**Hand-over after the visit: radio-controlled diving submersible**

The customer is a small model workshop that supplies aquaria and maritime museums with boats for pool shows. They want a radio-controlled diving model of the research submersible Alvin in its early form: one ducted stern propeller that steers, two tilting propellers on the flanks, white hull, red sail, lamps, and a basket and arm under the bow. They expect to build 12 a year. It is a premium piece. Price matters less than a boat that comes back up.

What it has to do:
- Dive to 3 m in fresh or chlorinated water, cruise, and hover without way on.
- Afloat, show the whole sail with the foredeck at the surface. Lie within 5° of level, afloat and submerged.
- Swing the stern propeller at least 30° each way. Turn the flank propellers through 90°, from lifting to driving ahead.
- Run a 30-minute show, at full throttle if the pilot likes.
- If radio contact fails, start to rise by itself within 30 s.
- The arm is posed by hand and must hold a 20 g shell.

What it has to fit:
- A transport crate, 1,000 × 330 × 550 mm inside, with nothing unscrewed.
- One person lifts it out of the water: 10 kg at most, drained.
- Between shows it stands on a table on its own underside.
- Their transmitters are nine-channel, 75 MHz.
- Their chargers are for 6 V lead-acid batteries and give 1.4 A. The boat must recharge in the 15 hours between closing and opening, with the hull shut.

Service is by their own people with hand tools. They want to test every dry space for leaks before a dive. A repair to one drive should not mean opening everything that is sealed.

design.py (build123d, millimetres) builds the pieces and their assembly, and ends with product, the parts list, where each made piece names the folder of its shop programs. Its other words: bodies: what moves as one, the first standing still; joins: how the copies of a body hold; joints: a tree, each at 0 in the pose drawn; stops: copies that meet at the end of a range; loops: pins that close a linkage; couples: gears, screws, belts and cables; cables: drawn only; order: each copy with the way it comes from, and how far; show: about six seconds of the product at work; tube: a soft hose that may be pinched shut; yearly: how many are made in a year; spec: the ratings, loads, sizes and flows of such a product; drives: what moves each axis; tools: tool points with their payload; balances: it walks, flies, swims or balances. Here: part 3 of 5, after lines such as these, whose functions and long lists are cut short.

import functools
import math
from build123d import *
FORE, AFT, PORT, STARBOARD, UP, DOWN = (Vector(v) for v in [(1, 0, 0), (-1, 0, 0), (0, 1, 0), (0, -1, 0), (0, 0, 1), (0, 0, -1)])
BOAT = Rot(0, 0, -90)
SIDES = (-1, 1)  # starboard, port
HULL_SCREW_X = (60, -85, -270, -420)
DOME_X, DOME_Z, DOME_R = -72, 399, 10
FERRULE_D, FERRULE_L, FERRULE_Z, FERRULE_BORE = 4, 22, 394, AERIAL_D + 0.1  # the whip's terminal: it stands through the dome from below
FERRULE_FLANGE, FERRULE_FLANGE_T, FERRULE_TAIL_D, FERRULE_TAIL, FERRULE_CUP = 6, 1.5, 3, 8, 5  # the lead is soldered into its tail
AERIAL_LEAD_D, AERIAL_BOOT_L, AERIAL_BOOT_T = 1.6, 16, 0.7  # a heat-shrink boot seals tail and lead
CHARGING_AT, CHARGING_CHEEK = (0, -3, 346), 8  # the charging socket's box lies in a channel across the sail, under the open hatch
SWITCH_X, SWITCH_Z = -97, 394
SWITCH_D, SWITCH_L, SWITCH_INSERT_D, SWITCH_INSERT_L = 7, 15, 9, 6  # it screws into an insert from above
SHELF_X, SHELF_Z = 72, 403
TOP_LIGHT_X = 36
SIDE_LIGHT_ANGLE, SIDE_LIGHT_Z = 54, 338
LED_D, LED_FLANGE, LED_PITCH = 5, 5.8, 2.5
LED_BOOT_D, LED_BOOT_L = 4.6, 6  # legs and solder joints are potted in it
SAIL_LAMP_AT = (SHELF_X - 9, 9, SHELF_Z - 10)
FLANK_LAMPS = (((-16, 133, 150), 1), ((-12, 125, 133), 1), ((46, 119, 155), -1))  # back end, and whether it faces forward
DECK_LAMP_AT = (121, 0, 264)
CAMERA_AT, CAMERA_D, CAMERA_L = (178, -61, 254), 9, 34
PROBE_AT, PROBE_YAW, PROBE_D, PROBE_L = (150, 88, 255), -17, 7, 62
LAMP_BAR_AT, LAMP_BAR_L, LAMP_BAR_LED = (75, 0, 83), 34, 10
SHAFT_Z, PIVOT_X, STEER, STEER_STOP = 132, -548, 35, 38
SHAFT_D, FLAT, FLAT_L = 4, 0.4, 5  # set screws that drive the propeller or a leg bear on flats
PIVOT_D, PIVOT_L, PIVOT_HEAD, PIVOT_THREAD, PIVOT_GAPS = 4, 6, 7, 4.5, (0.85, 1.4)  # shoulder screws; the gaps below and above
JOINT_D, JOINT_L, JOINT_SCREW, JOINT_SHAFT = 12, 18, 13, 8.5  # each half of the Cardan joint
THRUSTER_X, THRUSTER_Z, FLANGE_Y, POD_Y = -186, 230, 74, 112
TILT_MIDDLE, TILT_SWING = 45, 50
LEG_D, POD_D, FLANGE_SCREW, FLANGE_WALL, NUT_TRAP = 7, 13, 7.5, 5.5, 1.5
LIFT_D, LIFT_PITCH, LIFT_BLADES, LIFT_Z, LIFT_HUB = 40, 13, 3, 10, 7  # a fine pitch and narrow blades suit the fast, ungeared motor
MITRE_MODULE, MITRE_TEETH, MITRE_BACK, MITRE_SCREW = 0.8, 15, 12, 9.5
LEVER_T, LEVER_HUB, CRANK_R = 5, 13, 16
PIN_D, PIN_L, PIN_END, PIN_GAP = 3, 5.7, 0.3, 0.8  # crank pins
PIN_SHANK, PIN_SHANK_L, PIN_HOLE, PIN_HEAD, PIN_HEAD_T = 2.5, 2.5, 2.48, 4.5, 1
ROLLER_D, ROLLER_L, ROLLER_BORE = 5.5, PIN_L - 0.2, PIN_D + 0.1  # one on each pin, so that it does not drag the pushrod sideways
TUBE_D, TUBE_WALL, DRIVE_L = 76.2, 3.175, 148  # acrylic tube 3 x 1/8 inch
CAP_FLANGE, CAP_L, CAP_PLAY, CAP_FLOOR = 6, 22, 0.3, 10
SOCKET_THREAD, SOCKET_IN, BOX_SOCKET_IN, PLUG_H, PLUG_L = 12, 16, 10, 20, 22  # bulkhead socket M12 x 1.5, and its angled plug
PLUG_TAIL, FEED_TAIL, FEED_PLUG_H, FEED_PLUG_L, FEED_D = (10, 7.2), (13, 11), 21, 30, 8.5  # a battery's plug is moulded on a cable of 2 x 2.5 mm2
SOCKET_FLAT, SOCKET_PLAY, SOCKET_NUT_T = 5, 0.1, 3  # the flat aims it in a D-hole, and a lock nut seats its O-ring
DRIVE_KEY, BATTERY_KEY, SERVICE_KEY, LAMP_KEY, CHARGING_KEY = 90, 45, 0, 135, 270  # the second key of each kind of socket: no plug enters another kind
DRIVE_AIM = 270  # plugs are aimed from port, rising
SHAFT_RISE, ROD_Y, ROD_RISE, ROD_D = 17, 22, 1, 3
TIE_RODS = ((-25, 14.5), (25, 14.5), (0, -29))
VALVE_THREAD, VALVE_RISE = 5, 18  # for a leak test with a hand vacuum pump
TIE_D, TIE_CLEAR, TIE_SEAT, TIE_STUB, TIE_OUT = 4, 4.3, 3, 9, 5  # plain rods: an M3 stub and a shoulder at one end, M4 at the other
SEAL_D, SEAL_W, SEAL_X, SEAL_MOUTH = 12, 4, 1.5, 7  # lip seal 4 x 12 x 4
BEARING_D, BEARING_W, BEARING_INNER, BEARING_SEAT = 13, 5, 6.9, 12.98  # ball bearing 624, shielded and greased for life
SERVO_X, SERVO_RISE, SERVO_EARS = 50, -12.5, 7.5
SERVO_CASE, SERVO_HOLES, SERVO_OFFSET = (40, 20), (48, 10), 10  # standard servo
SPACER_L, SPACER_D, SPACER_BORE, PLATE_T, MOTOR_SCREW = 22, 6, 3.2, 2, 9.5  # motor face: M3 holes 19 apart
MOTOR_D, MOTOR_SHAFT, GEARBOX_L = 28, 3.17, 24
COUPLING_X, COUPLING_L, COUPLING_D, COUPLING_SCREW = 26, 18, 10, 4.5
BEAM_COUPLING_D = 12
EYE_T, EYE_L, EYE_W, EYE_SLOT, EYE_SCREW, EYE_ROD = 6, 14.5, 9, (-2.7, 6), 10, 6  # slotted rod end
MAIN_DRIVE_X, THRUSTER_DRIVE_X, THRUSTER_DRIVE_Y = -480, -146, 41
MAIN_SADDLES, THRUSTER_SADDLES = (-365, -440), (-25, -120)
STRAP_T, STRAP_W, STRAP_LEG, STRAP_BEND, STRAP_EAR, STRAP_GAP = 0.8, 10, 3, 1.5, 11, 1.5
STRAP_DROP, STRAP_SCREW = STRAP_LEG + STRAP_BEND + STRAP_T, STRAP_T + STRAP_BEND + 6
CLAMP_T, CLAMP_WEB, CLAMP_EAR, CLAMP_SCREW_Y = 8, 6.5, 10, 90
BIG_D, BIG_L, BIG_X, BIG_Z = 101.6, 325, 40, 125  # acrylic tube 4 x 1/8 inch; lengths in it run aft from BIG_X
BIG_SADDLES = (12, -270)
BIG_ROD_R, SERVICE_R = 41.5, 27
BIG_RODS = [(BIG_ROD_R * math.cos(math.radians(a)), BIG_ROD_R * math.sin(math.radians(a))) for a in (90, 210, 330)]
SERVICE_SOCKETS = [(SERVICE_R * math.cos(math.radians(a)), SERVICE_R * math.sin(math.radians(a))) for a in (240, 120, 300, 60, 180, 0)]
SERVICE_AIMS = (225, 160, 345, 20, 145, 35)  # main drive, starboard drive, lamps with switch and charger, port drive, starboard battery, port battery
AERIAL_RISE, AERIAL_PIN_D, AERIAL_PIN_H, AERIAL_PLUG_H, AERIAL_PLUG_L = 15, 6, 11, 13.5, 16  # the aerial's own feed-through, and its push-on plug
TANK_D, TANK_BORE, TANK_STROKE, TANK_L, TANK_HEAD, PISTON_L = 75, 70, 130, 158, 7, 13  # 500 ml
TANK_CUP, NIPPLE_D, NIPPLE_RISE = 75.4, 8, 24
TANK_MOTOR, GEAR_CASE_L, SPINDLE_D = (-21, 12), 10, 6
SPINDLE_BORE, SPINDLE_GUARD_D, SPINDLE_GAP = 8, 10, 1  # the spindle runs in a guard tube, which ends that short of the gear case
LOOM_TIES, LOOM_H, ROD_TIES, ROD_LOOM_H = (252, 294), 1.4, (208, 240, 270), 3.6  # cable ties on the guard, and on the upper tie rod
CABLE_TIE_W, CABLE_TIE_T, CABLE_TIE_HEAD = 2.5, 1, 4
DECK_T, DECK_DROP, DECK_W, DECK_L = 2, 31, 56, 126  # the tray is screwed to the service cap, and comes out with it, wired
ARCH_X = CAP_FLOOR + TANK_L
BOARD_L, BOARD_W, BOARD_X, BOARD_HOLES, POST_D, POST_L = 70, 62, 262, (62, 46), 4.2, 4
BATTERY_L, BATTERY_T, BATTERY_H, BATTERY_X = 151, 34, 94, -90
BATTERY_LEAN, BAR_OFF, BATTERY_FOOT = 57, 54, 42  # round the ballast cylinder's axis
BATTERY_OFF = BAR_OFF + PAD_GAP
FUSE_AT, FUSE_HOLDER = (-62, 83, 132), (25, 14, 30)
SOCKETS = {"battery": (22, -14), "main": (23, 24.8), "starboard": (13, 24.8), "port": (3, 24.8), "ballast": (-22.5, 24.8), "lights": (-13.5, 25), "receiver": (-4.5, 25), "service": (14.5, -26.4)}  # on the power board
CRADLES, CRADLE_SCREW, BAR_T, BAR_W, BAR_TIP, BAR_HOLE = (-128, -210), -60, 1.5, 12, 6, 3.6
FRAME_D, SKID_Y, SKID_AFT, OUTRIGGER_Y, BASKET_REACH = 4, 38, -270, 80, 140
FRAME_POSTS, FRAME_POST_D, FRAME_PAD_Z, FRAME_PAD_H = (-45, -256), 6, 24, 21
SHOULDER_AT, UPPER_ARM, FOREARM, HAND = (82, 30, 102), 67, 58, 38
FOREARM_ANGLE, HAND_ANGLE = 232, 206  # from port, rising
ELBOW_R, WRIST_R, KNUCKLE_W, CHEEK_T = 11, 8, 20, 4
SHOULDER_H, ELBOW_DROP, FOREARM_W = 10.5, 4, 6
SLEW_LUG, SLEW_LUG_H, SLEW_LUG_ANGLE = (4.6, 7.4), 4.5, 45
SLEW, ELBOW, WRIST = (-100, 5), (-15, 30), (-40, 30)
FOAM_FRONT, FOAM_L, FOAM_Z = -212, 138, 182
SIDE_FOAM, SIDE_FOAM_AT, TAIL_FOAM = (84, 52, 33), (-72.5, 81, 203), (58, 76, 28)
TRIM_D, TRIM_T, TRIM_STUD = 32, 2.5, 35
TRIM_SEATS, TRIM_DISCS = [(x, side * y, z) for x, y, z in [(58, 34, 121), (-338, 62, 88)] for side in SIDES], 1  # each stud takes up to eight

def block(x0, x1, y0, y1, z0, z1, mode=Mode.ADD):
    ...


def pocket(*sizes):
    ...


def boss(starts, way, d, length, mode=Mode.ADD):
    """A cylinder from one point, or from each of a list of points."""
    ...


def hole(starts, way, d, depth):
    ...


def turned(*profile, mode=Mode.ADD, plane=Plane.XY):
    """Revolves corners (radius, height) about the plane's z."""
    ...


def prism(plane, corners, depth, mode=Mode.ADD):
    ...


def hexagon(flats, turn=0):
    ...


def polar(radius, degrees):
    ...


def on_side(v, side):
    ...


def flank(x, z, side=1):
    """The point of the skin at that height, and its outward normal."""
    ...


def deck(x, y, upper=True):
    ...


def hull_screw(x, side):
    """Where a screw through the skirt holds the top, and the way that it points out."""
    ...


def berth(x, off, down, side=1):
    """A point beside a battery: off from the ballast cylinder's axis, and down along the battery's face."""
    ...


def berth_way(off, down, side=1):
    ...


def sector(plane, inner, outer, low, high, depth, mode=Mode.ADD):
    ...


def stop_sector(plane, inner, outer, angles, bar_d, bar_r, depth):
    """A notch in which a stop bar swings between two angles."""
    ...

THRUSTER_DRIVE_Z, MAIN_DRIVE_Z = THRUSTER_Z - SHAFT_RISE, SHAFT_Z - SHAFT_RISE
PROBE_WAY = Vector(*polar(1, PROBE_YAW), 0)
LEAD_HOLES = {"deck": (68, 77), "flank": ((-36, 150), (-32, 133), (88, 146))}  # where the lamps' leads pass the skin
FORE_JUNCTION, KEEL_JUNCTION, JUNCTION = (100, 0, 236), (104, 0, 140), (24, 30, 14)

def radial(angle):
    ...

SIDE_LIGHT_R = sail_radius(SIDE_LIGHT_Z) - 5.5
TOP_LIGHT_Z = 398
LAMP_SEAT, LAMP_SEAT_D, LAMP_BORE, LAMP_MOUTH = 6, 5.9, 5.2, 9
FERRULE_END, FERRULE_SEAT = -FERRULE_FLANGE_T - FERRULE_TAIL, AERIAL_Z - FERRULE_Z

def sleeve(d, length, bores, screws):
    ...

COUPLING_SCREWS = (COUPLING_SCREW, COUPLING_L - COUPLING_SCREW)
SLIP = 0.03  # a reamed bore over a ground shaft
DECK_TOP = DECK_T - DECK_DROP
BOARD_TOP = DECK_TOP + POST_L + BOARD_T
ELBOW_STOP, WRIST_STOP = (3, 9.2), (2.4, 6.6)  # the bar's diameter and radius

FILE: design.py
def make_upper_arm():
    elbow = Vector(0, UPPER_ARM, -ELBOW_DROP)
    motor = Vector(0, *polar(1, FOREARM_ANGLE - 180))
    with BuildPart() as arm:
        boss((0, 0, 0), DOWN, 18, SHOULDER_H)
        block(-4, 4, 0, UPPER_ARM, -ELBOW_DROP - 3.5, -ELBOW_DROP + 3)
        boss(elbow + AFT * KNUCKLE_W / 2, FORE, 2 * ELBOW_R, KNUCKLE_W)
        boss(elbow, motor, 17, 20)
        boss([elbow + motor * s for s in (12.5, 16.5)], motor, 19, 1.5)
        boss(elbow + Vector(-14, -10, 13), FORE, 8, 26)
        block(-5, 5, UPPER_ARM - 12, UPPER_ARM - 4, -ELBOW_DROP, -ELBOW_DROP + 13)
        hole((0, 0, 0), DOWN, 3.3, SHOULDER_H)
        hole(elbow + AFT * KNUCKLE_W, FORE, 3.3, 2 * KNUCKLE_W)
        sector(Plane.XY.offset(-SLEW_LUG_H - 0.5), SLEW_LUG[0] - 0.4, SLEW_LUG[1] + 0.4, -90 - SLEW_LUG_ANGLE - SLEW[1], -90 + SLEW_LUG_ANGLE - SLEW[0], SLEW_LUG_H + 0.5, Mode.SUBTRACT)
        stop_sector(Plane(elbow + AFT * KNUCKLE_W, x_dir=PORT, z_dir=FORE), ELBOW_STOP[1] - 1.9, ELBOW_R + 1, [FOREARM_ANGLE + a for a in ELBOW], *ELBOW_STOP, 2 * KNUCKLE_W)
    return arm.part


def make_forearm():
    """Twin rods along x, with a fork at each end."""
    near, far = -KNUCKLE_W / 2 - CHEEK_T, KNUCKLE_W / 2 + 0.5
    with BuildPart() as arm:
        for z in (near, far):
            boss((0, 0, z), UP, 2 * ELBOW_R + 1, CHEEK_T)
            boss((FOREARM, 0, z), UP, 2 * WRIST_R + 1, CHEEK_T)
            block(0, FOREARM, -FOREARM_W / 2, FOREARM_W / 2, z, z + CHEEK_T)
        boss((ELBOW_STOP[1], 0, near + 1), UP, ELBOW_STOP[0], far - near + 2)
        boss((FOREARM - WRIST_STOP[1], 0, near + 1), UP, WRIST_STOP[0], far - near + 2)
        block(FOREARM - WRIST_R - 6, FOREARM - WRIST_R - 2, -4, 4, near - 1, far + CHEEK_T + 1)
        hole([(0, 0, -KNUCKLE_W), (FOREARM, 0, -KNUCKLE_W)], UP, 3.3, 2 * KNUCKLE_W)
    return arm.part


def make_hand():
    back = 180 + FOREARM_ANGLE - HAND_ANGLE
    with BuildPart() as hand:
        boss((0, 0, -KNUCKLE_W / 2), UP, 2 * WRIST_R, KNUCKLE_W)
        boss((0, 0, 0), FORE, 10, 14)
        boss((11, 0, 0), FORE, 14, HAND - 24)
        for way in SIDES:
            prism(Plane.XZ.offset(-2.5), [(HAND - x, way * z) for x, z in [(15, 1.5), (15, 5.5), (7, 8), (0, 3), (0, 1), (7, 5)]], 5)
        hole((0, 0, -KNUCKLE_W), UP, 3.3, 2 * KNUCKLE_W)
        stop_sector(Plane.XY.offset(-KNUCKLE_W), WRIST_STOP[1] - 1.6, WRIST_R + 1, (back - WRIST[1], back - WRIST[0]), *WRIST_STOP, 2 * KNUCKLE_W)
    return hand.part


# ---- Standard parts ----
@functools.cache
def cap_screw(length):  # ISO 4762 M3
    with BuildPart() as screw:
        turned((0, -length), (1.15, -length), (1.5, 0.35 - length), (1.5, 0), (2.75, 0), (2.75, 2.7), (2.5, 3), (0, 3))
        prism(Plane.XY.offset(1.4), [polar(1.44, 60 * k) for k in range(6)], 2, Mode.SUBTRACT)
    return screw.part


@functools.cache
def pan_screw(d, length, tapping=False):  # ISO 7045, or a screw that cuts its own thread
    head, high, point = (0.95 * d, 0.83 * d, 0.8 * d) if tapping else ({2: 2, 3: 2.8}[d], 0.8 * d, 0.12 * d)
    with BuildPart() as screw:
        turned((0, -length), ((0.1 if tapping else 0.38) * d, -length), (d / 2, point - length), (d / 2, 0), (head, 0), (head, 0.5 * high), (0.62 * head, high), (0, high))
        with PolarLocations(0, 2, angular_range=180):
            pocket(-0.45 * d, 0.45 * d, -0.1 * d, 0.1 * d, 0.5 * high, high)
    return screw.part


@functools.cache
def set_screw(length):  # ISO 4026 M3
    with BuildPart() as screw:
        turned((0, -length), (1.15, -length), (1.5, 0.35 - length), (1.5, 0), (0, 0))
        prism(Plane.XY.offset(-1.5), [polar(0.87, 60 * k) for k in range(6)], 2, Mode.SUBTRACT)
    return screw.part


def make_pivot_screw():
    with BuildPart() as screw:
        turned((0, -PIVOT_THREAD), (1.5, -PIVOT_THREAD), (1.5, 0), (PIVOT_D / 2, 0), (PIVOT_D / 2, PIVOT_L), (PIVOT_HEAD / 2, PIVOT_L), (PIVOT_HEAD / 2, PIVOT_L + 3), (0, PIVOT_L + 3))
        prism(Plane.XY.offset(PIVOT_L + 1), hexagon(2), 2, Mode.SUBTRACT)
    return screw.part


@functools.cache
def nut(d=3, flats=5.5, height=2.4, collar=0, dome=0):
    """dome: the depth of a dome nut's thread."""
    with BuildPart() as piece:
        prism(Plane.XY, hexagon(flats), height)
        if collar:
            boss((0, 0, height), UP, 0.94 * flats, collar)
        if dome:
            fillet(piece.edges().sort_by(Axis.Z)[-1], 0.43 * flats)
        hole((0, 0, 0), UP, d, dome or height + collar)
    return piece.part


def make_thumb_nut():  # DIN 466 M3
    with BuildPart() as piece:
        turned((1.5, 0), (3, 0), (3, 3.9), (6, 3.9), (6, 6.9), (1.5, 6.9))
    return piece.part


@functools.cache
def o_ring(bore, cord):
    with BuildPart() as piece:
        Torus((bore + cord) / 2, cord / 2)
    return piece.part


def make_led():
    with BuildPart() as led:
        boss((0, 0, 0), UP, LED_D, 8.6)
        fillet(led.edges().sort_by(Axis.Z)[-1], 2.4)
        boss((0, 0, 0), UP, LED_FLANGE, 1)
        boss((0, 0, 0), DOWN, LED_BOOT_D, LED_BOOT_L)
    return led.part


def socket_keys(second, width, inner, outer, z, mode):
    for angle in (180, second):
        with Locations(Rot(0, 0, angle)):
            block(inner, outer, -width / 2, width / 2, z, 12, mode)


@functools.cache
def sealed_socket(key, length=SOCKET_IN):
    with BuildPart() as socket:
        turned((0, -length), (4.5, -length), (4.5, 2 - length), (6, 2 - length), (6, 12), (4.2, 12), (4.2, 4), (0, 4))
        pocket(-SOCKET_THREAD, -SOCKET_FLAT, -SOCKET_THREAD, SOCKET_THREAD, -length, 0)
        prism(Plane.XY, [polar(8.65, 60 * k) for k in range(6)], 3)
        socket_keys(key, 1.2, 3.2, 4.3, 4, Mode.ADD)
    return socket.part


@functools.cache
def sealed_plug(key, height=PLUG_H, length=PLUG_L, tail=PLUG_TAIL):
    body, root, tip = max(6, tail[0] / 2 + 0.5), tail[0] / 2, tail[1] / 2
    with BuildPart() as plug:
        turned((0, 5), (4.1, 5), (4.1, 12), (6, 12), (6, 4), (7, 4), (7.5, 4.5), (7.5, 13), (body, 14), (body, height + root - 2), (body - 2.5, height + root + 0.8), (0, height + root + 0.8))
        turned((0, 0), (root, 0), (root, length - 8), (tip, length), (0, length), plane=Plane((0, 0, height), x_dir=UP, z_dir=FORE))
        socket_keys(key, 1.4, 3.1, 4.2, 5, Mode.SUBTRACT)
    return plug.part


def make_aerial_socket():
    """An insulated pin in a body that screws in on an O-ring; its solder cup is on the dry side."""
    thread, pin = VALVE_THREAD / 2, AERIAL_PIN_D / 2
    with BuildPart() as socket:
        turned((0, -SOCKET_IN), (1, -SOCKET_IN), (1, -CAP_FLOOR), (thread, -CAP_FLOOR), (thread, 0), (pin, 0), (pin, AERIAL_PIN_H - 0.5), (pin - 0.5, AERIAL_PIN_H), (0, AERIAL_PIN_H))
        prism(Plane.XY, hexagon(9), 3)
    return socket.part


def make_aerial_plug():
    """Its rubber boot is stretched over the socket, with silicone grease."""
    grip = AERIAL_PIN_D / 2 - 0.45
    with BuildPart() as plug:
        turned((0, AERIAL_PIN_H), (grip, AERIAL_PIN_H), (grip, 3.5), (4.5, 3.5), (4.5, AERIAL_PLUG_H + 2), (3, AERIAL_PLUG_H + 3.5), (0, AERIAL_PLUG_H + 3.5))
        turned((0, 0), (2.4, 0), (2.4, AERIAL_PLUG_L - 5), (1.6, AERIAL_PLUG_L), (0, AERIAL_PLUG_L), plane=Plane((0, 0, AERIAL_PLUG_H), x_dir=UP, z_dir=FORE))
    return plug.part


def make_aerial_boot():
    """As shrunk, from the ferrule's flange down."""
    inside = [(FERRULE_TAIL_D / 2 - 0.02, 0), (FERRULE_TAIL_D / 2 - 0.02, FERRULE_TAIL), (AERIAL_LEAD_D / 2, FERRULE_TAIL + 2), (AERIAL_LEAD_D / 2, AERIAL_BOOT_L)]
    with BuildPart() as boot:
        turned(*inside, *[(r + AERIAL_BOOT_T, z) for r, z in inside[::-1]])
    return boot.part


def cable_tie(d, loom):
    """Drawn tight round a rod on z, and round the wires that lie on it toward x."""
    with BuildPart() as tie:
        with BuildSketch():
            with Locations((loom / 2, 0)):
                SlotCenterToCenter(loom, d + 2 * CABLE_TIE_T)
                SlotCenterToCenter(loom, d - 0.04, mode=Mode.SUBTRACT)
        extrude(amount=CABLE_TIE_W / 2, both=True)
        with Locations((loom / 2, (d + CABLE_TIE_T + CABLE_TIE_HEAD) / 2, 0)):
            Box(CABLE_TIE_HEAD, CABLE_TIE_HEAD, CABLE_TIE_HEAD)
    return tie.part


def make_charging_cap():
    with BuildPart() as cap:
        turned((0, 12), (6, 12), (6, 4), (7, 4), (7.5, 4.5), (7.5, 17), (6.5, 18), (0, 18))
    return cap.part


def make_outer_ring():
    """With its balls and shields."""
    inner, shield, outer = BEARING_INNER / 2 + 0.02, BEARING_D / 2 - 1.2, BEARING_D / 2
    half = [(inner, 0.3), (shield, 0.3), (shield, 0), (outer, 0)]
    with BuildPart() as race:
        turned(*half, *[(r, BEARING_W - z) for r, z in half[::-1]])
    return race.part


def make_thruster_coupling():
    with BuildPart() as coupling:
        add(sleeve(BEAM_COUPLING_D, COUPLING_L, (SHAFT_D + SLIP, MOTOR_SHAFT + SLIP), COUPLING_SCREWS))
        for way in SIDES:  # the slits that let it bend
            pocket(-way * 3.5, way * BEAM_COUPLING_D, -BEAM_COUPLING_D, BEAM_COUPLING_D, COUPLING_L / 2 + way * 0.7, COUPLING_L / 2 + way * 1.2)
    return coupling.part


ESC, ESC_X, ESC_PLUG_IN, ESC_PLUG_OUT = (28, 24, 8), 102, 4, 6


def controller_plug(length, mode=Mode.ADD, tight=0):
    """One corner is cut off, as a key."""
    half = 7 + tight / 2
    prism(Plane.YZ.offset(ESC[0] / 2 - ESC_PLUG_IN), [(-half, 1), (half, 1), (half, ESC[2] - 3), (half - 2, ESC[2] - 1), (-half, ESC[2] - 1)], length, mode)


def make_speed_controller():
    with BuildPart() as controller:
        add(case(*ESC))
        controller_plug(ESC_PLUG_IN, Mode.SUBTRACT)
    return controller.part


def make_controller_plug():
    with BuildPart() as plug:
        controller_plug(ESC_PLUG_IN + ESC_PLUG_OUT, tight=0.04)
    return plug.part


TANK_PLUG, TANK_PLUG_IN = (14, 7, 10), 4


def tank_plug(height, mode=Mode.ADD, tight=0):
    """In the top of the ballast switch; one corner is cut off, as a key."""
    x, y = (size / 2 + tight / 2 for size in TANK_PLUG[:2])
    prism(Plane.XY.offset(BALLAST_SWITCH[2] - TANK_PLUG_IN), [(-x, -y), (x, -y), (x, y - 2), (x - 2, y), (-x, y)], height, mode)


def make_ballast_switch():
    with BuildPart() as switch:
        add(case(*BALLAST_SWITCH))
        tank_plug(TANK_PLUG_IN, Mode.SUBTRACT)
    return switch.part


def make_tank_plug():
    with BuildPart() as plug:
        tank_plug(TANK_PLUG[2], tight=0.04)
    return plug.part


def make_valve():
    """A hose tail for a hand vacuum pump, under its screw cap."""
    with BuildPart() as valve:
        turned((1, -CAP_FLOOR), (VALVE_THREAD / 2, -CAP_FLOOR), (VALVE_THREAD / 2, 0), (3.8, 0), (3.8, 6), (4.6, 6), (4.6, 13), (3.6, 14), (0, 14), (0, 4), (1, 4))
        prism(Plane.XY, hexagon(9), 3)
        hole((0, 0, 0), UP, 2, 4)
    return valve.part


def make_lip_seal():
    with BuildPart() as seal:
        turned((SEAL_D / 2 + 0.1, 0), (SEAL_D / 2 + 0.1, SEAL_W), (SHAFT_D / 2 + 0.6, SEAL_W), (SHAFT_D / 2 - 0.15, 1.2), (SHAFT_D / 2 + 0.6, 0.4), (3.4, 0.4), (3.6, 2.8), (4.8, 2.8), (4.8, 0))
    return seal.part


def make_switch():
    with BuildPart() as switch:
        turned((0, -SWITCH_L), (3, -SWITCH_L), (3, -10), (SWITCH_D / 2, -10), (SWITCH_D / 2, 0), (5.5, 0), (5.5, 5), (4, 5), (4, 8), (3, 8.5), (0, 8.5))  # its tags are potted
        for side in SIDES:
            pocket(side * 5, side * 6, -6, 6, 0, 5)  # flats for a spanner
    return switch.part


def case(length, width, height):
    """The housing of a bought electronic unit, standing on z = 0."""
    with BuildPart() as unit:
        block(-length / 2, length / 2, -width / 2, width / 2, 0, height)
        fillet(unit.edges().filter_by(Axis.Z), 1.5)
    return unit.part


def make_socket_box():
    with BuildPart() as box:
        add(case(*JUNCTION))
        hole((0, 0, JUNCTION[2]), DOWN, SOCKET_THREAD, BOX_SOCKET_IN + 1.5)
    return box.part


def make_battery():
    with BuildPart() as battery:
        add(case(BATTERY_L, BATTERY_T, BATTERY_H))
        fillet(battery.faces().sort_by(Axis.Z)[-1].edges(), 1)
        boss([(BATTERY_L / 2 - 13, side * 8, BATTERY_H) for side in SIDES], UP, 7, 6)  # 4.8 mm tabs under push-on boots, packed with silicone grease
    return battery.part


def stator_at(z, length):
    """The base and wound stack of an outrunner."""
    turned((2.5, z), (MOTOR_D / 2, z), (MOTOR_D / 2, z + 6), (10.5, z + 6), (10.5, z + length - 3), (2.5, z + length - 3))
    for at in (z, z + length - 6):
        turned((MOTOR_SHAFT / 2 + 0.02, at), (2.5, at), (2.5, at + 3), (MOTOR_SHAFT / 2 + 0.02, at + 3))  # its ball bearings


def rotor(z, length, shaft_end):
    with BuildPart() as can:
        turned((0, shaft_end), (MOTOR_SHAFT / 2, shaft_end), (MOTOR_SHAFT / 2, z + length - 2.8), (11, z + length - 2.8), (11, z + 6.5), (MOTOR_D / 2, z + 6.5), (MOTOR_D / 2, z + length - 1.5), (MOTOR_D / 2 - 1.5, z + length), (0, z + length))
        hole([(*polar(7, 72 * k), z + length) for k in range(5)], DOWN, 5, 3)
    return can.part


THRUSTER_MOTOR_L, MAIN_MOTOR_L, SHAFT_OUT = 30, 34, 12.5
MOTOR_HOLES = [(side * MOTOR_SCREW, 0, 0) for side in SIDES]


def make_thruster_stator():
    with BuildPart() as stator:
        stator_at(0, THRUSTER_MOTOR_L)
        hole(MOTOR_HOLES, UP, 3, 5)
    return stator.part


def make_thruster_rotor():
    return rotor(0, THRUSTER_MOTOR_L, -SHAFT_OUT)

def make_main_stator():
    with BuildPart() as stator:
        turned((SHAFT_D / 2 + 0.02, 0), (MOTOR_D / 2, 0), (MOTOR_D / 2, GEARBOX_L), (2.5, GEARBOX_L), (2.5, GEARBOX_L - 3), (11, GEARBOX_L - 3), (11, 9), (SHAFT_D / 2 + 0.02, 9))
        stator_at(GEARBOX_L, MAIN_MOTOR_L)
        hole(MOTOR_HOLES, UP, 3, 5)
    return stator.part


def make_main_rotor():
    return rotor(GEARBOX_L, MAIN_MOTOR_L, 14)


def make_planet_carrier():
    with BuildPart() as carrier:
        boss((0, 0, -SHAFT_OUT), UP, SHAFT_D, SHAFT_OUT + 10)
        pocket(-SHAFT_D, SHAFT_D, SHAFT_D / 2 - FLAT, SHAFT_D, -SHAFT_OUT, -3)
        boss((0, 0, 9.1), UP, 20, 4)
        boss([(*polar(6.2, 120 * k), 13) for k in range(3)], UP, 8, 6)
    return carrier.part


def make_servo():
    """Its output is on z, and its ears' upper face at z = 0."""
    length, width = SERVO_CASE
    with BuildPart() as servo:
        with Locations((SERVO_OFFSET, 0, -29)):
            add(case(length, width, 34))
        block(SERVO_OFFSET - 27, SERVO_OFFSET + 27, -9, 9, -2.5, 0)
        boss((0, 0, 5), UP, 13, 1.5)
        hole([(SERVO_OFFSET + i * SERVO_HOLES[0] / 2, j * SERVO_HOLES[1] / 2, 0) for i in SIDES for j in SIDES], DOWN, 3.2, 3)
        hole((0, 0, 7), DOWN, 5.9, 12)
    return servo.part


HORN_TOP, HORN_T = ROD_Y - EYE_T / 2 - PIN_GAP - SERVO_EARS, 2.5


def make_servo_spline():
    with BuildPart() as spline:
        boss((0, 0, -4.9), UP, 5.85, HORN_TOP + 3.7)
        hole((0, 0, HORN_TOP), DOWN, 3, 9)
    return spline.part


def make_servo_horn():
    with BuildPart() as horn:
        with BuildSketch(Plane.XY.offset(HORN_TOP - HORN_T)):
            SlotCenterPoint((CRANK_R / 2, 0), (CRANK_R, 0), 6)
        extrude(amount=HORN_T)
        boss((0, 0, HORN_TOP), DOWN, 9, 3.9)
        hole((0, 0, 0), UP, 5.85, HORN_TOP - 1.2)
        hole((0, 0, 0), UP, 3.2, HORN_TOP)
        hole((CRANK_R, 0, 0), UP, PIN_HOLE, HORN_TOP)
    return horn.part


def make_joint_half():
    with BuildPart() as half:
        boss((0, 0, -2), UP, JOINT_D, JOINT_L + 2)
        with BuildPart(mode=Mode.SUBTRACT):
            block(-JOINT_D, JOINT_D, -JOINT_D, JOINT_D, -3, 8)
            with BuildPart(mode=Mode.SUBTRACT):
                block(-JOINT_D, JOINT_D, -1.8, 1.8, 0, 8)
                boss((-JOINT_D, 0, 0), FORE, 3.6, 2 * JOINT_D)
                pocket(-4.4, 4.4, -JOINT_D, JOINT_D, -3, 8)
        hole((-JOINT_D, 0, 0), FORE, 2.05, 2 * JOINT_D)
        hole((0, 0, 0), UP, SHAFT_D + SLIP, JOINT_L)
        hole((0, 0, JOINT_SCREW), FORE, 3, JOINT_D)
    return half.part


def make_joint_cross():
    with BuildPart() as cross:
        Box(4, 4, 4)
        for way in (PORT, UP):
            boss(way * -4.3, way, 3, 8.6)
            boss(way * -5.8, way, 2, 11.6)
    return cross.part


def make_mitre_gear():
    """Straight teeth that run to the apex at the origin."""
    pitch, slant = MITRE_MODULE * MITRE_TEETH / 2, math.sqrt(0.5)
    flank_points = [(-1.15, 0.62), (-0.5, 0.67), (0, 0.59), (0.4, 0.44), (0.8, 0.24)]
    heel = [Vector(pitch + h * slant, way * s, pitch - h * slant) for way in SIDES for h, s in flank_points[::way]]
    root, toe = (pitch - slant, pitch + slant), 0.67
    with BuildPart() as gear:
        turned((0, root[1] * toe - 0.05), (root[0] * toe - 0.05, root[1] * toe - 0.05), (root[0] + 0.05, root[1] + 0.05), (5, 7.2), (5, MITRE_BACK), (0, MITRE_BACK))
        with PolarLocations(0, MITRE_TEETH):
            add(Solid.make_loft([Wire.make_polygon([p * size for p in heel]) for size in (toe, 1)], ruled=True))
        hole((0, 0, 0), UP, SHAFT_D + SLIP, MITRE_BACK)
        hole((0, 0, MITRE_SCREW), PORT, 3, 6)
    return gear.part


LEVER_Y = THRUSTER_DRIVE_Y + ROD_Y - EYE_T / 2 - PIN_GAP - LEVER_T / 2
POD_OUT, LEG_IN, INPUT_IN = POD_Y - FLANGE_Y, LEVER_Y - LEVER_T / 2 - FLANGE_Y, THRUSTER_DRIVE_Y + 5.5 - FLANGE_Y


def make_azimuth_flange():
    """The azimuth drive's pieces stand on z, outward from the hull; x is the propeller's axis."""
    with BuildPart() as flange:
        turned((LEG_D / 2 + 0.03, LEG_IN + LEVER_T + 0.1), (5, LEG_IN + LEVER_T + 0.1), (5, 0), (10, 0), (10, 3), (5.2, 3), (5.2, 13), (LEG_D / 2 + 0.03, 13))
        hole([(0, way * FLANGE_SCREW, 0) for way in SIDES], UP, 2.4, 3)
    return flange.part


def make_azimuth_leg():
    with BuildPart() as leg:
        boss((-14, 0, POD_OUT), FORE, POD_D, 23)
        fillet(leg.edges().filter_by(GeomType.CIRCLE).sort_by(Axis.X)[0], 6)
        boss((0, 0, LEG_IN), UP, LEG_D, 14 - LEG_IN)
        with PolarLocations(0, 2, 180 - TILT_MIDDLE, 4 * TILT_MIDDLE):  # flats for a lever on either side
            pocket(LEG_D / 2 - FLAT, LEG_D, -LEG_D, LEG_D, LEG_IN + 0.7, LEG_IN + LEVER_T - 0.7)
        boss((0, 0, 13.1), UP, 10, POD_OUT - 13.1)
        hole((0, 0, LEG_IN), UP, SHAFT_D + 0.05, POD_OUT - LEG_IN)
        hole((-7, 0, POD_OUT), FORE, 3.05, 20)
    return leg.part


def make_azimuth_input():
    with BuildPart() as shaft:
        boss((0, 0, INPUT_IN), UP, SHAFT_D, POD_OUT - 2 - INPUT_IN)
    return shaft.part


def make_azimuth_output():
    with BuildPart() as shaft:
        boss((-6.9, 0, POD_OUT), FORE, 3, LIFT_Z + LIFT_HUB + 11.5)
        boss((9.1, 0, POD_OUT), FORE, 6, LIFT_Z - 9.1)
    return shaft.part


HOSE_BORE, HOSE_D, HOSE_L = 6, 9, 28


def barbs(z):
    """A hose tail's outside, from z down."""
    return [(HOSE_BORE / 2 + r, z - down) for r, down in [(0, 0), (0, 3), (0.4, 3), (0, 6.5), (0.4, 6.5), (-0.1, 10)]]


def make_tank():
    """Barrel, hose nipple and gear case, with the microswitches that end the stroke."""
    with BuildPart() as tank:
        turned((0, 0), (TANK_D / 2, 0), (TANK_D / 2, TANK_L), (20, TANK_L), (20, TANK_L + GEAR_CASE_L), (SPINDLE_D / 2 + 0.05, TANK_L + GEAR_CASE_L), (SPINDLE_D / 2 + 0.05, TANK_L - TANK_HEAD), (TANK_BORE / 2, TANK_L - TANK_HEAD), (TANK_BORE / 2, TANK_HEAD), (0, TANK_HEAD))
        boss((*TANK_MOTOR, TANK_L), UP, 30, GEAR_CASE_L)
        block(6, 18, 2, 8, TANK_L + 10, TANK_L + 20)
        block(-3, 9, 10, 16, TANK_L + 10, TANK_L + 20)
        tail = barbs(-CAP_FLOOR - 3)
        turned((0, 0), (NIPPLE_D / 2, 0), (NIPPLE_D / 2, tail[0][1]), *tail, (0, tail[-1][1]), plane=Plane((0, NIPPLE_RISE, 0)))
        hole((0, NIPPLE_RISE, TANK_HEAD), DOWN, 4.5, 40)
        hole((8, -10, TANK_L - TANK_HEAD), UP, 4, 20)  # vents the dry side
    return tank.part


def make_tank_motor():
    with BuildPart() as motor:
        turned((0, 0), (MOTOR_D / 2, 0), (MOTOR_D / 2, 36), (MOTOR_D / 2 - 2, 38), (5, 38), (5, 40), (0, 40))
    return motor.part


def make_tank_piston():
    with BuildPart() as piston:
        boss((0, 0, TANK_HEAD + 1), UP, TANK_BORE - 0.05, PISTON_L)
        boss((0, 0, TANK_HEAD + 1), UP, SPINDLE_D, TANK_L + 5)
    return piston.part


def make_strainer():
    with BuildPart() as strainer:
        turned((2.2, -10), *barbs(0)[::-1], (6.5, 0), (6.5, 11), (0, 11), (0, 10), (5.5, 10), (5.5, 1), (2.2, 1))
        for angle in (0, 60, 120):
            hole([radial(angle) * -7 + UP * z for z in (3.5, 7.5)], radial(angle), 2.4, 14)
    return strainer.part


# ---- Where the copies stand ----
def spot(point, z=UP, x=None):
    return BOAT * Location(Plane(Vector(point), x_dir=x, z_dir=z))


def world(v):
    """A point or direction of the boat in the product's frame, in which port is +x and the bow points to -y."""
    v = Vector(v)
    return [round(v.Y, 4), round(-v.X, 4), round(v.Z, 4)]


class Drive:
    """One of the three drive cylinders: its drive cap's wet face, the side of its pushrod, and its servo's angle."""

    def __init__(self, number, name, origin, side, angle):
        self.number, self.name, self.origin, self.side, self.out = number, name, Vector(origin), side, PORT * side
        self.horn = Vector(-polar(1, angle)[1], 0, polar(1, angle)[0])
        self.shift = self.horn.X * CRANK_R
        self.cap = ["Starboard drive cap-1" if side < 0 else f"Drive cap-{min(number, 2)}"]

    def at(self, x, y=0, z=0):
        return self.origin + Vector(x, self.side * y, z)

    def shaft(self, x):
        return self.at(x, 0, SHAFT_RISE)

    def rod(self, x):
        return self.at(x, ROD_Y, ROD_RISE)

    def servo(self, y):
        return self.at(SERVO_X, y, SERVO_RISE)

    def axis(self, y):
        return Vector(THRUSTER_X, self.side * y, THRUSTER_Z)

    def own(self, piece, each=1):
        return copies(piece, *range((self.number - 1) * each + 1, self.number * each + 1))

    def twin(self, piece, each=1):
        return copies(piece, *range((self.number - 2) * each + 1, (self.number - 1) * each + 1))


def copies(piece, *numbers):
    return [f"{piece}-{n}" for n in numbers]


def every(piece, count):
    return copies(piece, *range(1, count + 1))


MAIN = Drive(1, "main", (MAIN_DRIVE_X, 0, MAIN_DRIVE_Z), 1, 0)
THRUSTERS = [Drive(number, name, (THRUSTER_DRIVE_X, side * THRUSTER_DRIVE_Y, THRUSTER_DRIVE_Z), side, TILT_MIDDLE) for number, name, side in [(2, "starboard", -1), (3, "port", 1)]]
DRIVES = [MAIN, *THRUSTERS]
PLATE_X = CAP_L + PLATE_T + SPACER_L
MOTOR_X = PLATE_X + PLATE_T
RECEIVER, BALLAST_SWITCH, LIGHT_SWITCH = (46, 30, 15), (44, 12, 24), (30, 9, 20)
UNIT_X, RECEIVER_Y, BALLAST_SWITCH_Y, LIGHT_SWITCH_Y = 203, -13, 10, 23
RESERVE, RESERVE_X, RESERVE_LEADS = (46, 24, 12), 215, 250  # under the tray; its leads rise through a hole to the power board
PIVOT = Vector(PIVOT_X, 0, SHAFT_Z)
SHOULDER = Vector(SHOULDER_AT)
ELBOW_AT = SHOULDER + Vector(0, UPPER_ARM, -ELBOW_DROP)
FOREARM_WAY, HAND_WAY = Vector(0, *polar(1, FOREARM_ANGLE)), Vector(0, *polar(1, HAND_ANGLE))
WRIST_AT = ELBOW_AT + FOREARM_WAY * FOREARM
WASHER_T, WIDE_WASHER_T = 0.5, 0.8  # a wave washer, pressed flat under each dome nut, follows the tube as it shrinks in cold water


def big(x, y=0, z=0):
    """In the ballast cylinder: aft from its tank cap, to starboard, and up."""
    return Vector(BIG_X - x, -y, BIG_Z + z)


def lever_way(drive):
    return Vector(drive.horn.X, 0, -drive.horn.Z)


def lever_screw_way(drive):
    return Vector(drive.horn.Z, 0, drive.horn.X)


def led_across(way):
    return FORE if abs(way.Z) > 0.9 else UP.cross(way)


LAMPS = [(on_side(SAIL_LAMP_AT, side), FORE) for side in SIDES] + [(on_side(back, side), FORE * way) for side in SIDES for back, way in FLANK_LAMPS]
LEDS = [  # each one's flange, the way that it shines, and what it is glued in
    *[(back + way * (LAMP_SEAT - 1), way, f"Lamp housing-{k + 1}") for k, (back, way) in enumerate(LAMPS)],
    (Vector(TOP_LIGHT_X, 0, TOP_LIGHT_Z), UP, "Sail-1"),
    *[(radial(side * SIDE_LIGHT_ANGLE) * SIDE_LIGHT_R + UP * SIDE_LIGHT_Z, radial(side * SIDE_LIGHT_ANGLE), "Sail-1") for side in SIDES],
    (Vector(DECK_LAMP_AT) + FORE * 3, FORE, "Deck lamp-1"),
    (Vector(CAMERA_AT) + Vector(-3, -11, 0), FORE, "Bow camera-1"),
    (Vector(PROBE_AT) + PROBE_WAY * (PROBE_L - 5), PROBE_WAY, "Bow probe-1"),
    *[(Vector(LAMP_BAR_AT) + Vector(6, side * LAMP_BAR_LED, 0), FORE, "Lamp bar-1") for side in SIDES]]
HULL_SCREWS = [hull_screw(x, side) for x in HULL_SCREW_X for side in SIDES]
STRAP_SEATS = [Vector(x, side * (d / 2 + STRAP_SCREW), z - STRAP_DROP - STRAP_GAP) for xs, d, z in [(BIG_SADDLES, BIG_D, BIG_Z), (MAIN_SADDLES, TUBE_D, MAIN_DRIVE_Z)] for x in xs for side in SIDES]
BAR_SEATS = [(berth(x, BAR_OFF, CRADLE_SCREW, side), berth_way(-1, 0, side)) for x in CRADLES for side in SIDES]
END_PADS = [  # on each battery: under the lip of each cradle, and on its after end
    (berth(x, BATTERY_OFF + BATTERY_T / 2, down, side), way, berth_way(1, 0, side)) for side in SIDES
    for x, down, way in [*((x, BATTERY_FOOT - BATTERY_H, berth_way(0, -1, side)) for x in CRADLES), (BATTERY_X - BATTERY_L, BATTERY_FOOT - 7, AFT)]]
CLAMP_SEATS = [Vector(x, side * CLAMP_SCREW_Y, THRUSTER_DRIVE_Z + STRAP_GAP) for x in THRUSTER_SADDLES for side in SIDES]
CRANKS = [  # each crank pin's shoulder, the way that it points, and its body
    *[(drive.servo(SERVO_EARS + HORN_TOP) + drive.horn * CRANK_R, drive.out, f"{drive.name} horn") for drive in DRIVES],
    *[(drive.axis(LEVER_Y + LEVER_T / 2) + lever_way(drive) * CRANK_R, drive.out, f"{drive.name} leg") for drive in THRUSTERS]]
ROLLERS = [(point + way * (PIN_L - ROLLER_L) / 2, way, body) for point, way, body in CRANKS] + [(MAIN.rod(PIVOT_X - MAIN_DRIVE_X) + DOWN * ROLLER_L / 2, UP, "duct")]
TIE_ENDS = [(drive.at(DRIVE_L, y, z), FORE) for drive in DRIVES for y, z in TIE_RODS] + [(big(BIG_L, y, z), AFT) for y, z in BIG_RODS]
TRIM_WEIGHTS = [Vector(seat) + UP * TRIM_T * k for seat in TRIM_SEATS for k in range(TRIM_DISCS)]
FRAME_SEATS = [(x, side * SKID_Y) for x in FRAME_POSTS for side in SIDES]


# ---- Wiring ----
def lead(d, colour, *corners):
    """A cable along straight runs, with a bend of over three diameters' radius at each corner."""
    corners = [Vector(c) for c in corners]
    runs = [b - a for a, b in zip(corners, corners[1:])]
    points = [(corners[0], runs[0])]
    for corner, before, after in zip(corners[1:], runs, runs[1:]):
        back = 3.4 * d * math.tan(math.radians(before.get_angle(after)) / 2)
        points += [(corner - before.normalized() * back, before), (corner + after.normalized() * back, after)]
    points.append((corners[-1], runs[-1]))
    points = [p for k, p in enumerate(points) if k in (0, len(points) - 1) or (p[0] - points[k - 1][0]).length > 0.3]
    return {"d": d, "finish": f"{colour} rubber", "through": [["hull", world(p), world(way.normalized())] for p, way in points]}


def alongside(offset, corners):
    """Where a wire that starts at that offset from a path lies at each further corner."""
    runs = [(b - a).normalized() for a, b in zip(corners, corners[1:])]
    for before, after in zip(runs, runs[1:]):
        mitre = before + after
        at_corner = offset - before * (offset.dot(mitre) / before.dot(mitre))
        offset = at_corner - after * at_corner.dot(after)
        yield at_corner
    yield offset


def cores(d, colours, across, *corners):
    """Wires side by side. They start on terminals that lie the vector across apart, close up, and fan out again at their far end."""
    corners = [Vector(c) for c in corners]
    *offsets, last = across, *alongside(across.normalized() * d, corners)
    offsets.append(last.normalized() * TERMINAL_PITCH)
    for k, colour in enumerate(colours):
        yield lead(d, colour, *(corner + offset * (k - (len(colours) - 1) / 2) for corner, offset in zip(corners, offsets)))


def loom(wires, *corners):
    """A bundle of wires: diameter, colour, and offset at the start."""
    for d, colour, offset in wires:
        yield lead(d, colour, *(corner + beside for corner, beside in zip(corners, [offset, *alongside(offset, corners)])))


TERMINAL_PITCH = 2.54
POWER, SIGNAL, SERVO_LEAD = ("red", "black"), ("orange", "brown"), ("brown", "red", "orange")
SOCKET_PLACES = [  # each socket's face, the way that it points, its plug's aim and its key
    *[(drive.at(DRIVE_L), FORE, Vector(0, *polar(1, DRIVE_AIM)), DRIVE_KEY) for drive in DRIVES],
    *[(big(BIG_L, -y, z), AFT, Vector(0, *polar(1, aim)), key) for (y, z), aim, key in zip(SERVICE_SOCKETS, SERVICE_AIMS, (DRIVE_KEY, DRIVE_KEY, SERVICE_KEY, DRIVE_KEY, BATTERY_KEY, BATTERY_KEY))]]
KEEL_SOCKET = Vector(KEEL_JUNCTION) + UP * JUNCTION[2]  # the lamps of the lower hull
CHARGING_SOCKET, AERIAL_SOCKET = Vector(CHARGING_AT) + UP * JUNCTION[2], big(BIG_L, 0, AERIAL_RISE)


def outlet(k, beyond=0):
    face, way, aim, key = SOCKET_PLACES[k]
    height, length = (FEED_PLUG_H, FEED_PLUG_L) if key == BATTERY_KEY else (PLUG_H, PLUG_L)
    return face + way * height + aim * (length + beyond)


def cups(k, y=0, z=0):
    """The solder cups behind a socket of the service cap."""
    return big(BIG_L - SOCKET_IN, y - SERVICE_SOCKETS[k][0], SERVICE_SOCKETS[k][1] + z)


def on_board(name, y=0, z=0):
    return big(BOARD_X + SOCKETS[name][0], SOCKETS[name][1] + y, BOARD_TOP + z)


def at_x(point, x):
    return Vector(x, point.Y, point.Z)


def at_z(point, z):
    return Vector(point.X, point.Y, z)


def supply_leads():
    for side, k in zip(SIDES, (7, 8)):
        plus, minus = (berth(BATTERY_X - 13, BATTERY_OFF + BATTERY_T / 2 + off, BATTERY_FOOT - BATTERY_H - 3, side) + FORE * 3.5 for off in (-8, 8))
        holder, (length, width, _) = on_side(FUSE_AT, side), FUSE_HOLDER
        yield lead(2.6, "red", plus, at_x(plus, holder.X - length / 2))
        end = holder + Vector(4, side * width / 2, 10)
        yield lead(2.6, "black", minus, at_x(minus, -88), at_x(end, -78) + PORT * side * 11, end + PORT * side * 11, end)
        end = holder + Vector(-length / 2, 0, 22)
        yield lead(FEED_D, "black", outlet(k), outlet(k, 30), at_x(outlet(k, 30), -118), end + AFT * 10, end)
    yield lead(5, "black", outlet(3), outlet(3, 13), (outlet(3).X, -31, 53), at_z(outlet(0), 53), outlet(0))
    # The top's cables lie loose in the lower hull, so that it can be laid beside the boat while they are plugged in.
    for drive, k in zip(THRUSTERS, (4, 6)):
        own, lane = drive.number - 1, Vector(-18, drive.side * 58, 152)
        yield lead(5, "black", outlet(k), outlet(k, 19), at_x(lane, -240), lane, outlet(own, 18), outlet(own))
    box, aft = Vector(FORE_JUNCTION), outlet(5).X
    yield lead(5, "black", outlet(5), outlet(5, 28), (aft, 88, 132), (aft, 86, 170), (-240, 70, 171), (40, 66, 166), box + Vector(-4, -5, -55), box + Vector(-4, -5, 0))
    start = KEEL_SOCKET + UP * PLUG_H + PORT * PLUG_L
    yield lead(3.5, "black", start, start + PORT * 26, (110, 70, 208), (152, 45, 224), (152, -45, 224), (110, -70, 208), (110, -35, 198), box + Vector(6, 9, -30), box + Vector(6, 9, 0))


def aerial_leads():
    """Down the sail, and aft under the crown of the deck, away from the power cables; a bight behind the foam lets the top be laid aside."""
    plug, behind = AERIAL_SOCKET + AFT * AERIAL_PLUG_H + UP * AERIAL_PLUG_L, FOAM_FRONT - FOAM_L - TAIL_FOAM[0] - 5
    yield lead(AERIAL_LEAD_D, "white", (DOME_X, 0, FERRULE_Z + FERRULE_END), (DOME_X, 0, 330), (-64, -6, 280), (-64, -6, 246), (FOAM_FRONT - 20, -6, 246), (FOAM_FRONT - FOAM_L, -6, 228),
               (behind, -6, 215), (behind, -6, 174), (behind, -50, 174), (behind + 40, -50, 174), (behind + 40, 0, 176), at_z(plug, 176), plug)
    cup = AERIAL_SOCKET + FORE * SOCKET_IN
    yield lead(1, "white", cup, cup + FORE * 4, at_z(cup + FORE * 4, BIG_Z + 31), big(290, -27, 30), big(244, -31, 26), big(220, -27, -6), on_receiver(220, -27))


def on_receiver(x, y):
    return big(x, y, DECK_TOP + RECEIVER[2])


def ballast_cylinder_leads():
    lights, ballast = big(UNIT_X, LIGHT_SWITCH_Y, DECK_TOP + LIGHT_SWITCH[2]), big(UNIT_X, BALLAST_SWITCH_Y, DECK_TOP + BALLAST_SWITCH[2])
    for colour, side in zip(POWER, SIDES):
        for k, way, high in [(4, 1, 155 + 1.5 * side), (5, -1, 143)]:  # the batteries' feeds
            start, pad = cups(k, side * 1.5), on_board("battery", side * 3.6) + FORE * way * 1.3
            yield lead(2.6, colour, start, start + FORE * 9, at_z(start + FORE * 9, high), at_z(pad, high), pad)
        start, pad = cups(0, side * 1.2, -1.2), on_board("main", side * 2.5)
        yield lead(2, colour, start, start + FORE * 8, at_z(start + FORE * 8, 132), at_z(pad, 132), pad)
        for name, k in [("starboard", 1), ("port", 3)]:
            start, pad = cups(k, side * 1.2, 1.5), on_board(name, side * 2.5)
            yield lead(2, colour, start, start + FORE * 12, at_z(pad, start.Z), pad)
    # Each drive's throttle and servo leads, and the lamps' lead, are tied along the top of the spindle's guard.
    on_guard = lambda x, k: big(x, *polar((SPINDLE_GUARD_D + 1) / 2, 90 + 11 * (k - 3)))
    for k, (socket, colour, y) in enumerate((socket, colour, y) for socket in (0, 1, 3) for colour, y in zip(SIGNAL, (0.7, -0.7))):
        start, plug = cups(socket, y, -2) if socket else cups(socket, -y, 2), on_receiver(221, -11 - TERMINAL_PITCH * k)
        round_it = [] if socket else [big(305, 11.5 - 2 * y, 5 + 1.5 * k)]
        yield lead(1, colour, start, start + FORE * 4, *round_it, on_guard(305, k), on_guard(232 + 2 * k, k), at_z(plug, BIG_Z + 13 - k), plug)
    start = cups(2, 3, 1.5)
    yield lead(1, "yellow", start, start + FORE * 4, big(305, -9, 3), on_guard(305, 6), on_guard(248, 6), big(246, -3, 13), at_z(lights + AFT * 6, BIG_Z + 13), lights + AFT * 6)
    pad, end = on_board("service"), cups(2, -1, -1)  # switch, charger, minus, switch
    yield from cores(1.2, ("blue", *POWER, "blue"), FORE * 2.5, pad, at_z(pad, BIG_Z - 5), at_z(end + FORE * 11, BIG_Z - 5), end + FORE * 11, end)
    for d, name, across, plug, high in [(1.8, "ballast", STARBOARD * 5, ballast + AFT * 19, 133), (1, "lights", AFT * 2.5, lights + AFT * 12, 136), (1, "receiver", AFT * 2.5, on_receiver(225, -25), 142)]:  # across: from plus to minus
        yield from cores(d, POWER, across, on_board(name), at_z(on_board(name), high), at_z(plug, high), plug)
    for plug, y, high in [(ballast + AFT * 12, -6.5, 133), (lights, -8.5, 140)]:
        yield lead(1, "orange", on_receiver(220, y), at_z(on_receiver(220, y), high), at_z(plug, high), plug)
    start = big(RESERVE_X + RESERVE[0] / 2, 0, -DECK_DROP - RESERVE[2] / 2)
    yield from cores(1.8, POWER, PORT * 2.5, start, at_x(start, BIG_X - RESERVE_LEADS), big(RESERVE_LEADS, 0, DECK_TOP + POST_L))


def tank_leads():
    """They are tied under the upper tie rod as far as the tube's mouth, and turn back to the tank plug, so that the tray comes right out while it is plugged in."""
    under, tags = BIG_ROD_R - TIE_D / 2 - 1.6, ARCH_X + GEAR_CASE_L
    plug = big(UNIT_X, BALLAST_SWITCH_Y, DECK_TOP + BALLAST_SWITCH[2] + TANK_PLUG[2] - TANK_PLUG_IN)
    run = [big(ROD_TIES[0], 0, under), big(ROD_TIES[-1] + 14, 0, under), big(ROD_TIES[-1] + 14, 18, under - 3), at_z(plug, BIG_Z + under - 3), plug]
    wires = [(1.8, colour, 0.9 * side, -0.3, big(tags + 38, TANK_MOTOR[0] + 3 * side, TANK_MOTOR[1] + 9), 7, ROD_TIES[1] - 4) for colour, side in zip(POWER, SIDES)]
    wires += [(0.8, "white", lane + 0.4 * side, 1.1, big(tags + 10, y + side, z), 4, ROD_TIES[0] - 4) for y, z, lane in [(12, 5, 0.85), (3, 13, -0.85)] for side in SIDES]
    for d, colour, y, z, tag, out, x in wires:
        offset = Vector(0, -y, z)
        yield lead(d, colour, tag, tag + AFT * out, big(x - 3, y, under + z), *(corner + beside for corner, beside in zip(run[1:], alongside(offset, run))))


def drive_cylinder_leads(drive):
    at, mouth, plug = drive.at, DRIVE_L - SOCKET_IN, ESC_X + ESC[0] / 2 + ESC_PLUG_OUT
    wires = [(d, colour, UP * side * d / 2 + drive.out * y) for d, colours, y in [(2, POWER, 0.5), (1, ("orange", "yellow"), -1)] for colour, side in zip(colours, SIDES)]
    y, z = SERVO_EARS - ESC[2] / 2, SERVO_RISE
    # This fold lets the cable cap come 100 mm out before its plug must leave the speed controller.
    yield from loom(wires, at(plug, y, z), at(plug + 9, y, z), at(plug + 9, -16, z), at(86, -26, -15), at(86, -27, 3), at(110, -27, 3), at(mouth - 8), at(mouth))
    yield from cores(1, SERVO_LEAD, UP, at(SERVO_X + 30, -12, -19), at(96, -12, -19), at(96, SERVO_EARS - ESC[2], -19))
    base = MOTOR_X + 3 + (GEARBOX_L if drive is MAIN else 0)
    for k, colour in enumerate(("blue", "yellow", "black")):
        y, z = polar(1, 200 + 9 * k)
        yield lead(1.6, colour, at(106 - 3 * k, SERVO_EARS - ESC[2], -6), at(106 - 3 * k, 21 * y, -6), at(90 - k, 22 * y, SHAFT_RISE + 22 * z), at(base, 22 * y, SHAFT_RISE + 22 * z), at(base, 14 * y, SHAFT_RISE + 14 * z))


def lamp_leads():
    tags = [point - way * LED_BOOT_L for point, way, _ in LEDS]
    top, keel = Vector(FORE_JUNCTION) + UP * 7, Vector(KEEL_JUNCTION) + UP * 7

    def twin(k, *corners, colours=POWER):
        way = LEDS[k][1]
        return cores(0.7, colours, led_across(way) * LED_PITCH, tags[k], *corners)

    def down_the_sail(x, y, z):
        return (x, y, 278), (x, y, top.Z + z), top + Vector(-JUNCTION[0] / 2 - 10, 1.5 * y, z), top + Vector(-JUNCTION[0] / 2, 1.5 * y, z)

    for side, lamp, light in zip(SIDES, (0, 1), (9, 10)):
        yield from twin(lamp, at_x(tags[lamp], 30), (30, tags[lamp].Y, 300), *down_the_sail(14, side * 5, 4), colours=("black", "black"))
        inside = tags[light] - radial(side * SIDE_LIGHT_ANGLE) * 8
        yield from twin(light, inside, at_z(inside, 305), *down_the_sail(8, side * 8, -3))
    yield from twin(8, at_z(tags[8], 300), *down_the_sail(17, 0, 4))
    yield from cores(1, ("blue", "blue"), FORE * 2.9, (SWITCH_X, 0, SWITCH_Z - SWITCH_L), (SWITCH_X, 0, 335), *down_the_sail(1, 3, -3))
    start = Vector(CHARGING_AT) + Vector(-2, -JUNCTION[1] / 2, JUNCTION[2] / 2)
    yield from cores(1.4, POWER, FORE * 2.5, start, start + STARBOARD * 7, at_z(start + STARBOARD * 7, 320), *down_the_sail(1, -3, -3))
    x, _, z = DECK_LAMP_AT
    yield from cores(0.7, POWER, PORT, (x, 0, z - LED_BOOT_D / 2), (x, 0, top.Z - 3), top + Vector(JUNCTION[0] / 2, 0, -3))
    x, y = LEAD_HOLES["deck"]
    for side, k, clear in [(-1, 12, [tags[12] + AFT * 6, deck(150, -91) + UP * 3]), (1, 13, [Vector(PROBE_AT) - PROBE_WAY * 6])]:
        yield from twin(k, *clear, deck(122, side * 103) + UP * 3, deck(90, side * 95) + UP * 4, deck(x, side * y) + UP * 5, (x, side * y, top.Z - 2), (top.X - 4, side * 30, top.Z - 2), top + Vector(-4, side * JUNCTION[1] / 2, -2), colours=("#c4c6c6", "#c4c6c6"))
    for side, first in zip(SIDES, (2, 5)):
        for k, ((x, z), (_, way)) in enumerate(zip(LEAD_HOLES["flank"], FLANK_LAMPS)):
            point, out = flank(x, z, side)
            end = keel + Vector(8 * k - 8, side * JUNCTION[1] / 2, 4 - 2 * k)
            inside = [(20, side * (88 - 6 * k), 154 - 8 * k), (84, side * (46 - 4 * k), 158)] if way > 0 else []
            yield from twin(first + k, tags[first + k] - FORE * way * 6, point + out * 6, point - out * 8, *inside, end + PORT * side * 9, end, colours=("black", "black"))
    for k in (14, 15):
        start = at_x(tags[k], LAMP_BAR_AT[0] - 2.5)
        yield from cores(0.7, POWER, PORT, tags[k], start, at_z(start, 100), (86, start.Y, 118), (86, start.Y, keel.Z - 4), (keel.X - JUNCTION[0] / 2, start.Y, keel.Z - 4))
    yield lead(0.6, "#c4c6c6", Vector(CAMERA_AT) + Vector(-4, 14, 1), (SHELF_X + 9, 0, SHELF_Z - 2))  # the forestay, a cord


# ---- Order of assembly ----
def put(names, way=None, travel=25):
    step = {"put": [names] if isinstance(names, str) else list(names)}
    return step if way is None else {**step, "from": world(way), "travel": travel}


def along(names, *moves):
    return {**put(names), "path": [world(move) for move in moves]}


def stretch_on(names):
    return [{"put": [name], "in_place": "opened"} for name in names]


def tie_on(piece, places):
    return [{"put": [name], "in_place": "tied"} for name in every(piece, len(places))]


def group(name, *steps):
    return {"group": name, "steps": list(steps)}


def crank_steps(name, crank, k, way):
    return group(name, put(crank), group(f"{name} pin", put(f"Crank pin-{k}"), put(f"Roller-{k}", -way)), put(f"@{name} pin", way))


def shaft_of(drive):
    return ["Main shaft-1"] if drive is MAIN else drive.twin("Thruster shaft")


def closing_steps(numbers, way):
    return [put(copies(piece, *numbers), way) for piece in ("Tie rod O-ring", "Sealing washer", "Tie rod spring", "Dome nut")]


def drive_steps(drive):
    own, name, rings = drive.own, drive.name, drive.own("Cap O-ring", 4)
    coupling, pushrod = (["Main coupling-1"], ["Steering pushrod-1"]) if drive is MAIN else (drive.twin(piece) for piece in ("Thruster coupling", "Thruster pushrod"))
    motor = ["Main motor-1", "Main rotor-1", "Planet carrier-1"] if drive is MAIN else drive.twin("Thruster motor") + drive.twin("Thruster rotor")
    keeper, plate = own("Motor plate", 2)
    return group(
        f"{name} drive", put(drive.cap), put(own("Dowel", 2), AFT), put(own("Lip seal"), FORE),
        *[put(seal, AFT) for seal in own("Rod O-ring", 2)[::-1]], put(own("Rod bush"), AFT), *stretch_on(rings[:2]),
        put(own("Servo tray"), FORE), put(own("Tray screw", 2), FORE),
        put(own("Servo") + own("Servo spline"), -drive.out, 45), put(own("Servo screw", 4), -drive.out), put(own("Servo nut", 4), drive.out),
        crank_steps(f"{name} horn", own("Servo horn"), drive.number, drive.out), put(f"@{name} horn", drive.out), put(own("Horn screw"), drive.out),
        put(own("Rod end"), drive.out), put(pushrod, AFT, 70), put(own("Rod end screw"), UP), put(own("Speed controller"), -drive.out),
        group(f"{name} spindle", put(shaft_of(drive)), put(own("Shaft sleeve"), FORE, 30),
              *[put(pair, way, 80) for *pair, way in zip(own("Bearing outer ring", 2), own("Bearing inner ring", 2), (AFT, FORE))]),
        put(f"@{name} spindle", FORE, 90), put(keeper, FORE), put(coupling, FORE), put(own("Motor spacer", 2), FORE),
        group(f"{name} motor", put(plate), put(motor, FORE), put(own("Motor screw", 2), AFT)),
        put(f"@{name} motor", FORE), put(own("Coupling screw", 2), UP), put(own("Spacer screw", 2), FORE, 70), put(own("Tie rod", 3), FORE),
        put(own("Drive tube"), FORE, 150), put(own("Controller plug"), FORE, 40),
        group(f"{name} cable cap", put(own("Cable cap")), put(own("Sealed socket") + own("Test valve"), FORE), put(own("Socket nut"), AFT), *stretch_on(rings[2:])),
        put(f"@{name} cable cap", FORE, 35), *closing_steps(range(3 * drive.number - 2, 3 * drive.number + 1), FORE),
        *([] if drive is MAIN else [put(drive.twin("Mitre gear", 2)[0], AFT), put(drive.twin("Gear screw", 2)[0], DOWN)]))


AZIMUTH = ("Azimuth flange", "Azimuth leg", "Azimuth input", "Azimuth output")


def thruster_steps(drive):
    twin, name, n = drive.twin, drive.name, drive.number + 3
    return [
        put([twin(piece)[0] for piece in AZIMUTH], drive.out, 50), put(twin("Flange screw", 2), drive.out, 14), *[along(name, -drive.out * 9, DOWN * 90) for name in twin("Flange nut", 2)],
        put(twin("Thruster guard"), UP), put(twin("Lift propeller"), UP), put(twin("Lift propeller nut"), UP),
        group(f"{name} lever", crank_steps(f"{name} crank", twin("Tilt lever"), n - 1, drive.out), put(f"@{name} crank"), put(f"Rod end-{n}", drive.out)),
        along(f"@{name} lever", -drive.out * 24, DOWN * 90), put(twin("Lever screw"), lever_screw_way(drive), 12),
        along(twin("Mitre gear", 2)[1], -drive.out * 12, DOWN * 90), put(twin("Gear screw", 2)[1], DOWN, 12),
        along(f"@{name} drive", FORE * 12, DOWN * 110), put(twin("Lock screw"), AFT), put(f"Rod end screw-{n}", DOWN, 12)]


def lamp_steps(k):
    return [group(f"lamp {k}", put(f"Lamp housing-{k}"), put(f"LED-{k}", -LEDS[k - 1][1], 15)), put(f"@lamp {k}", LEDS[k - 1][1], 13)]
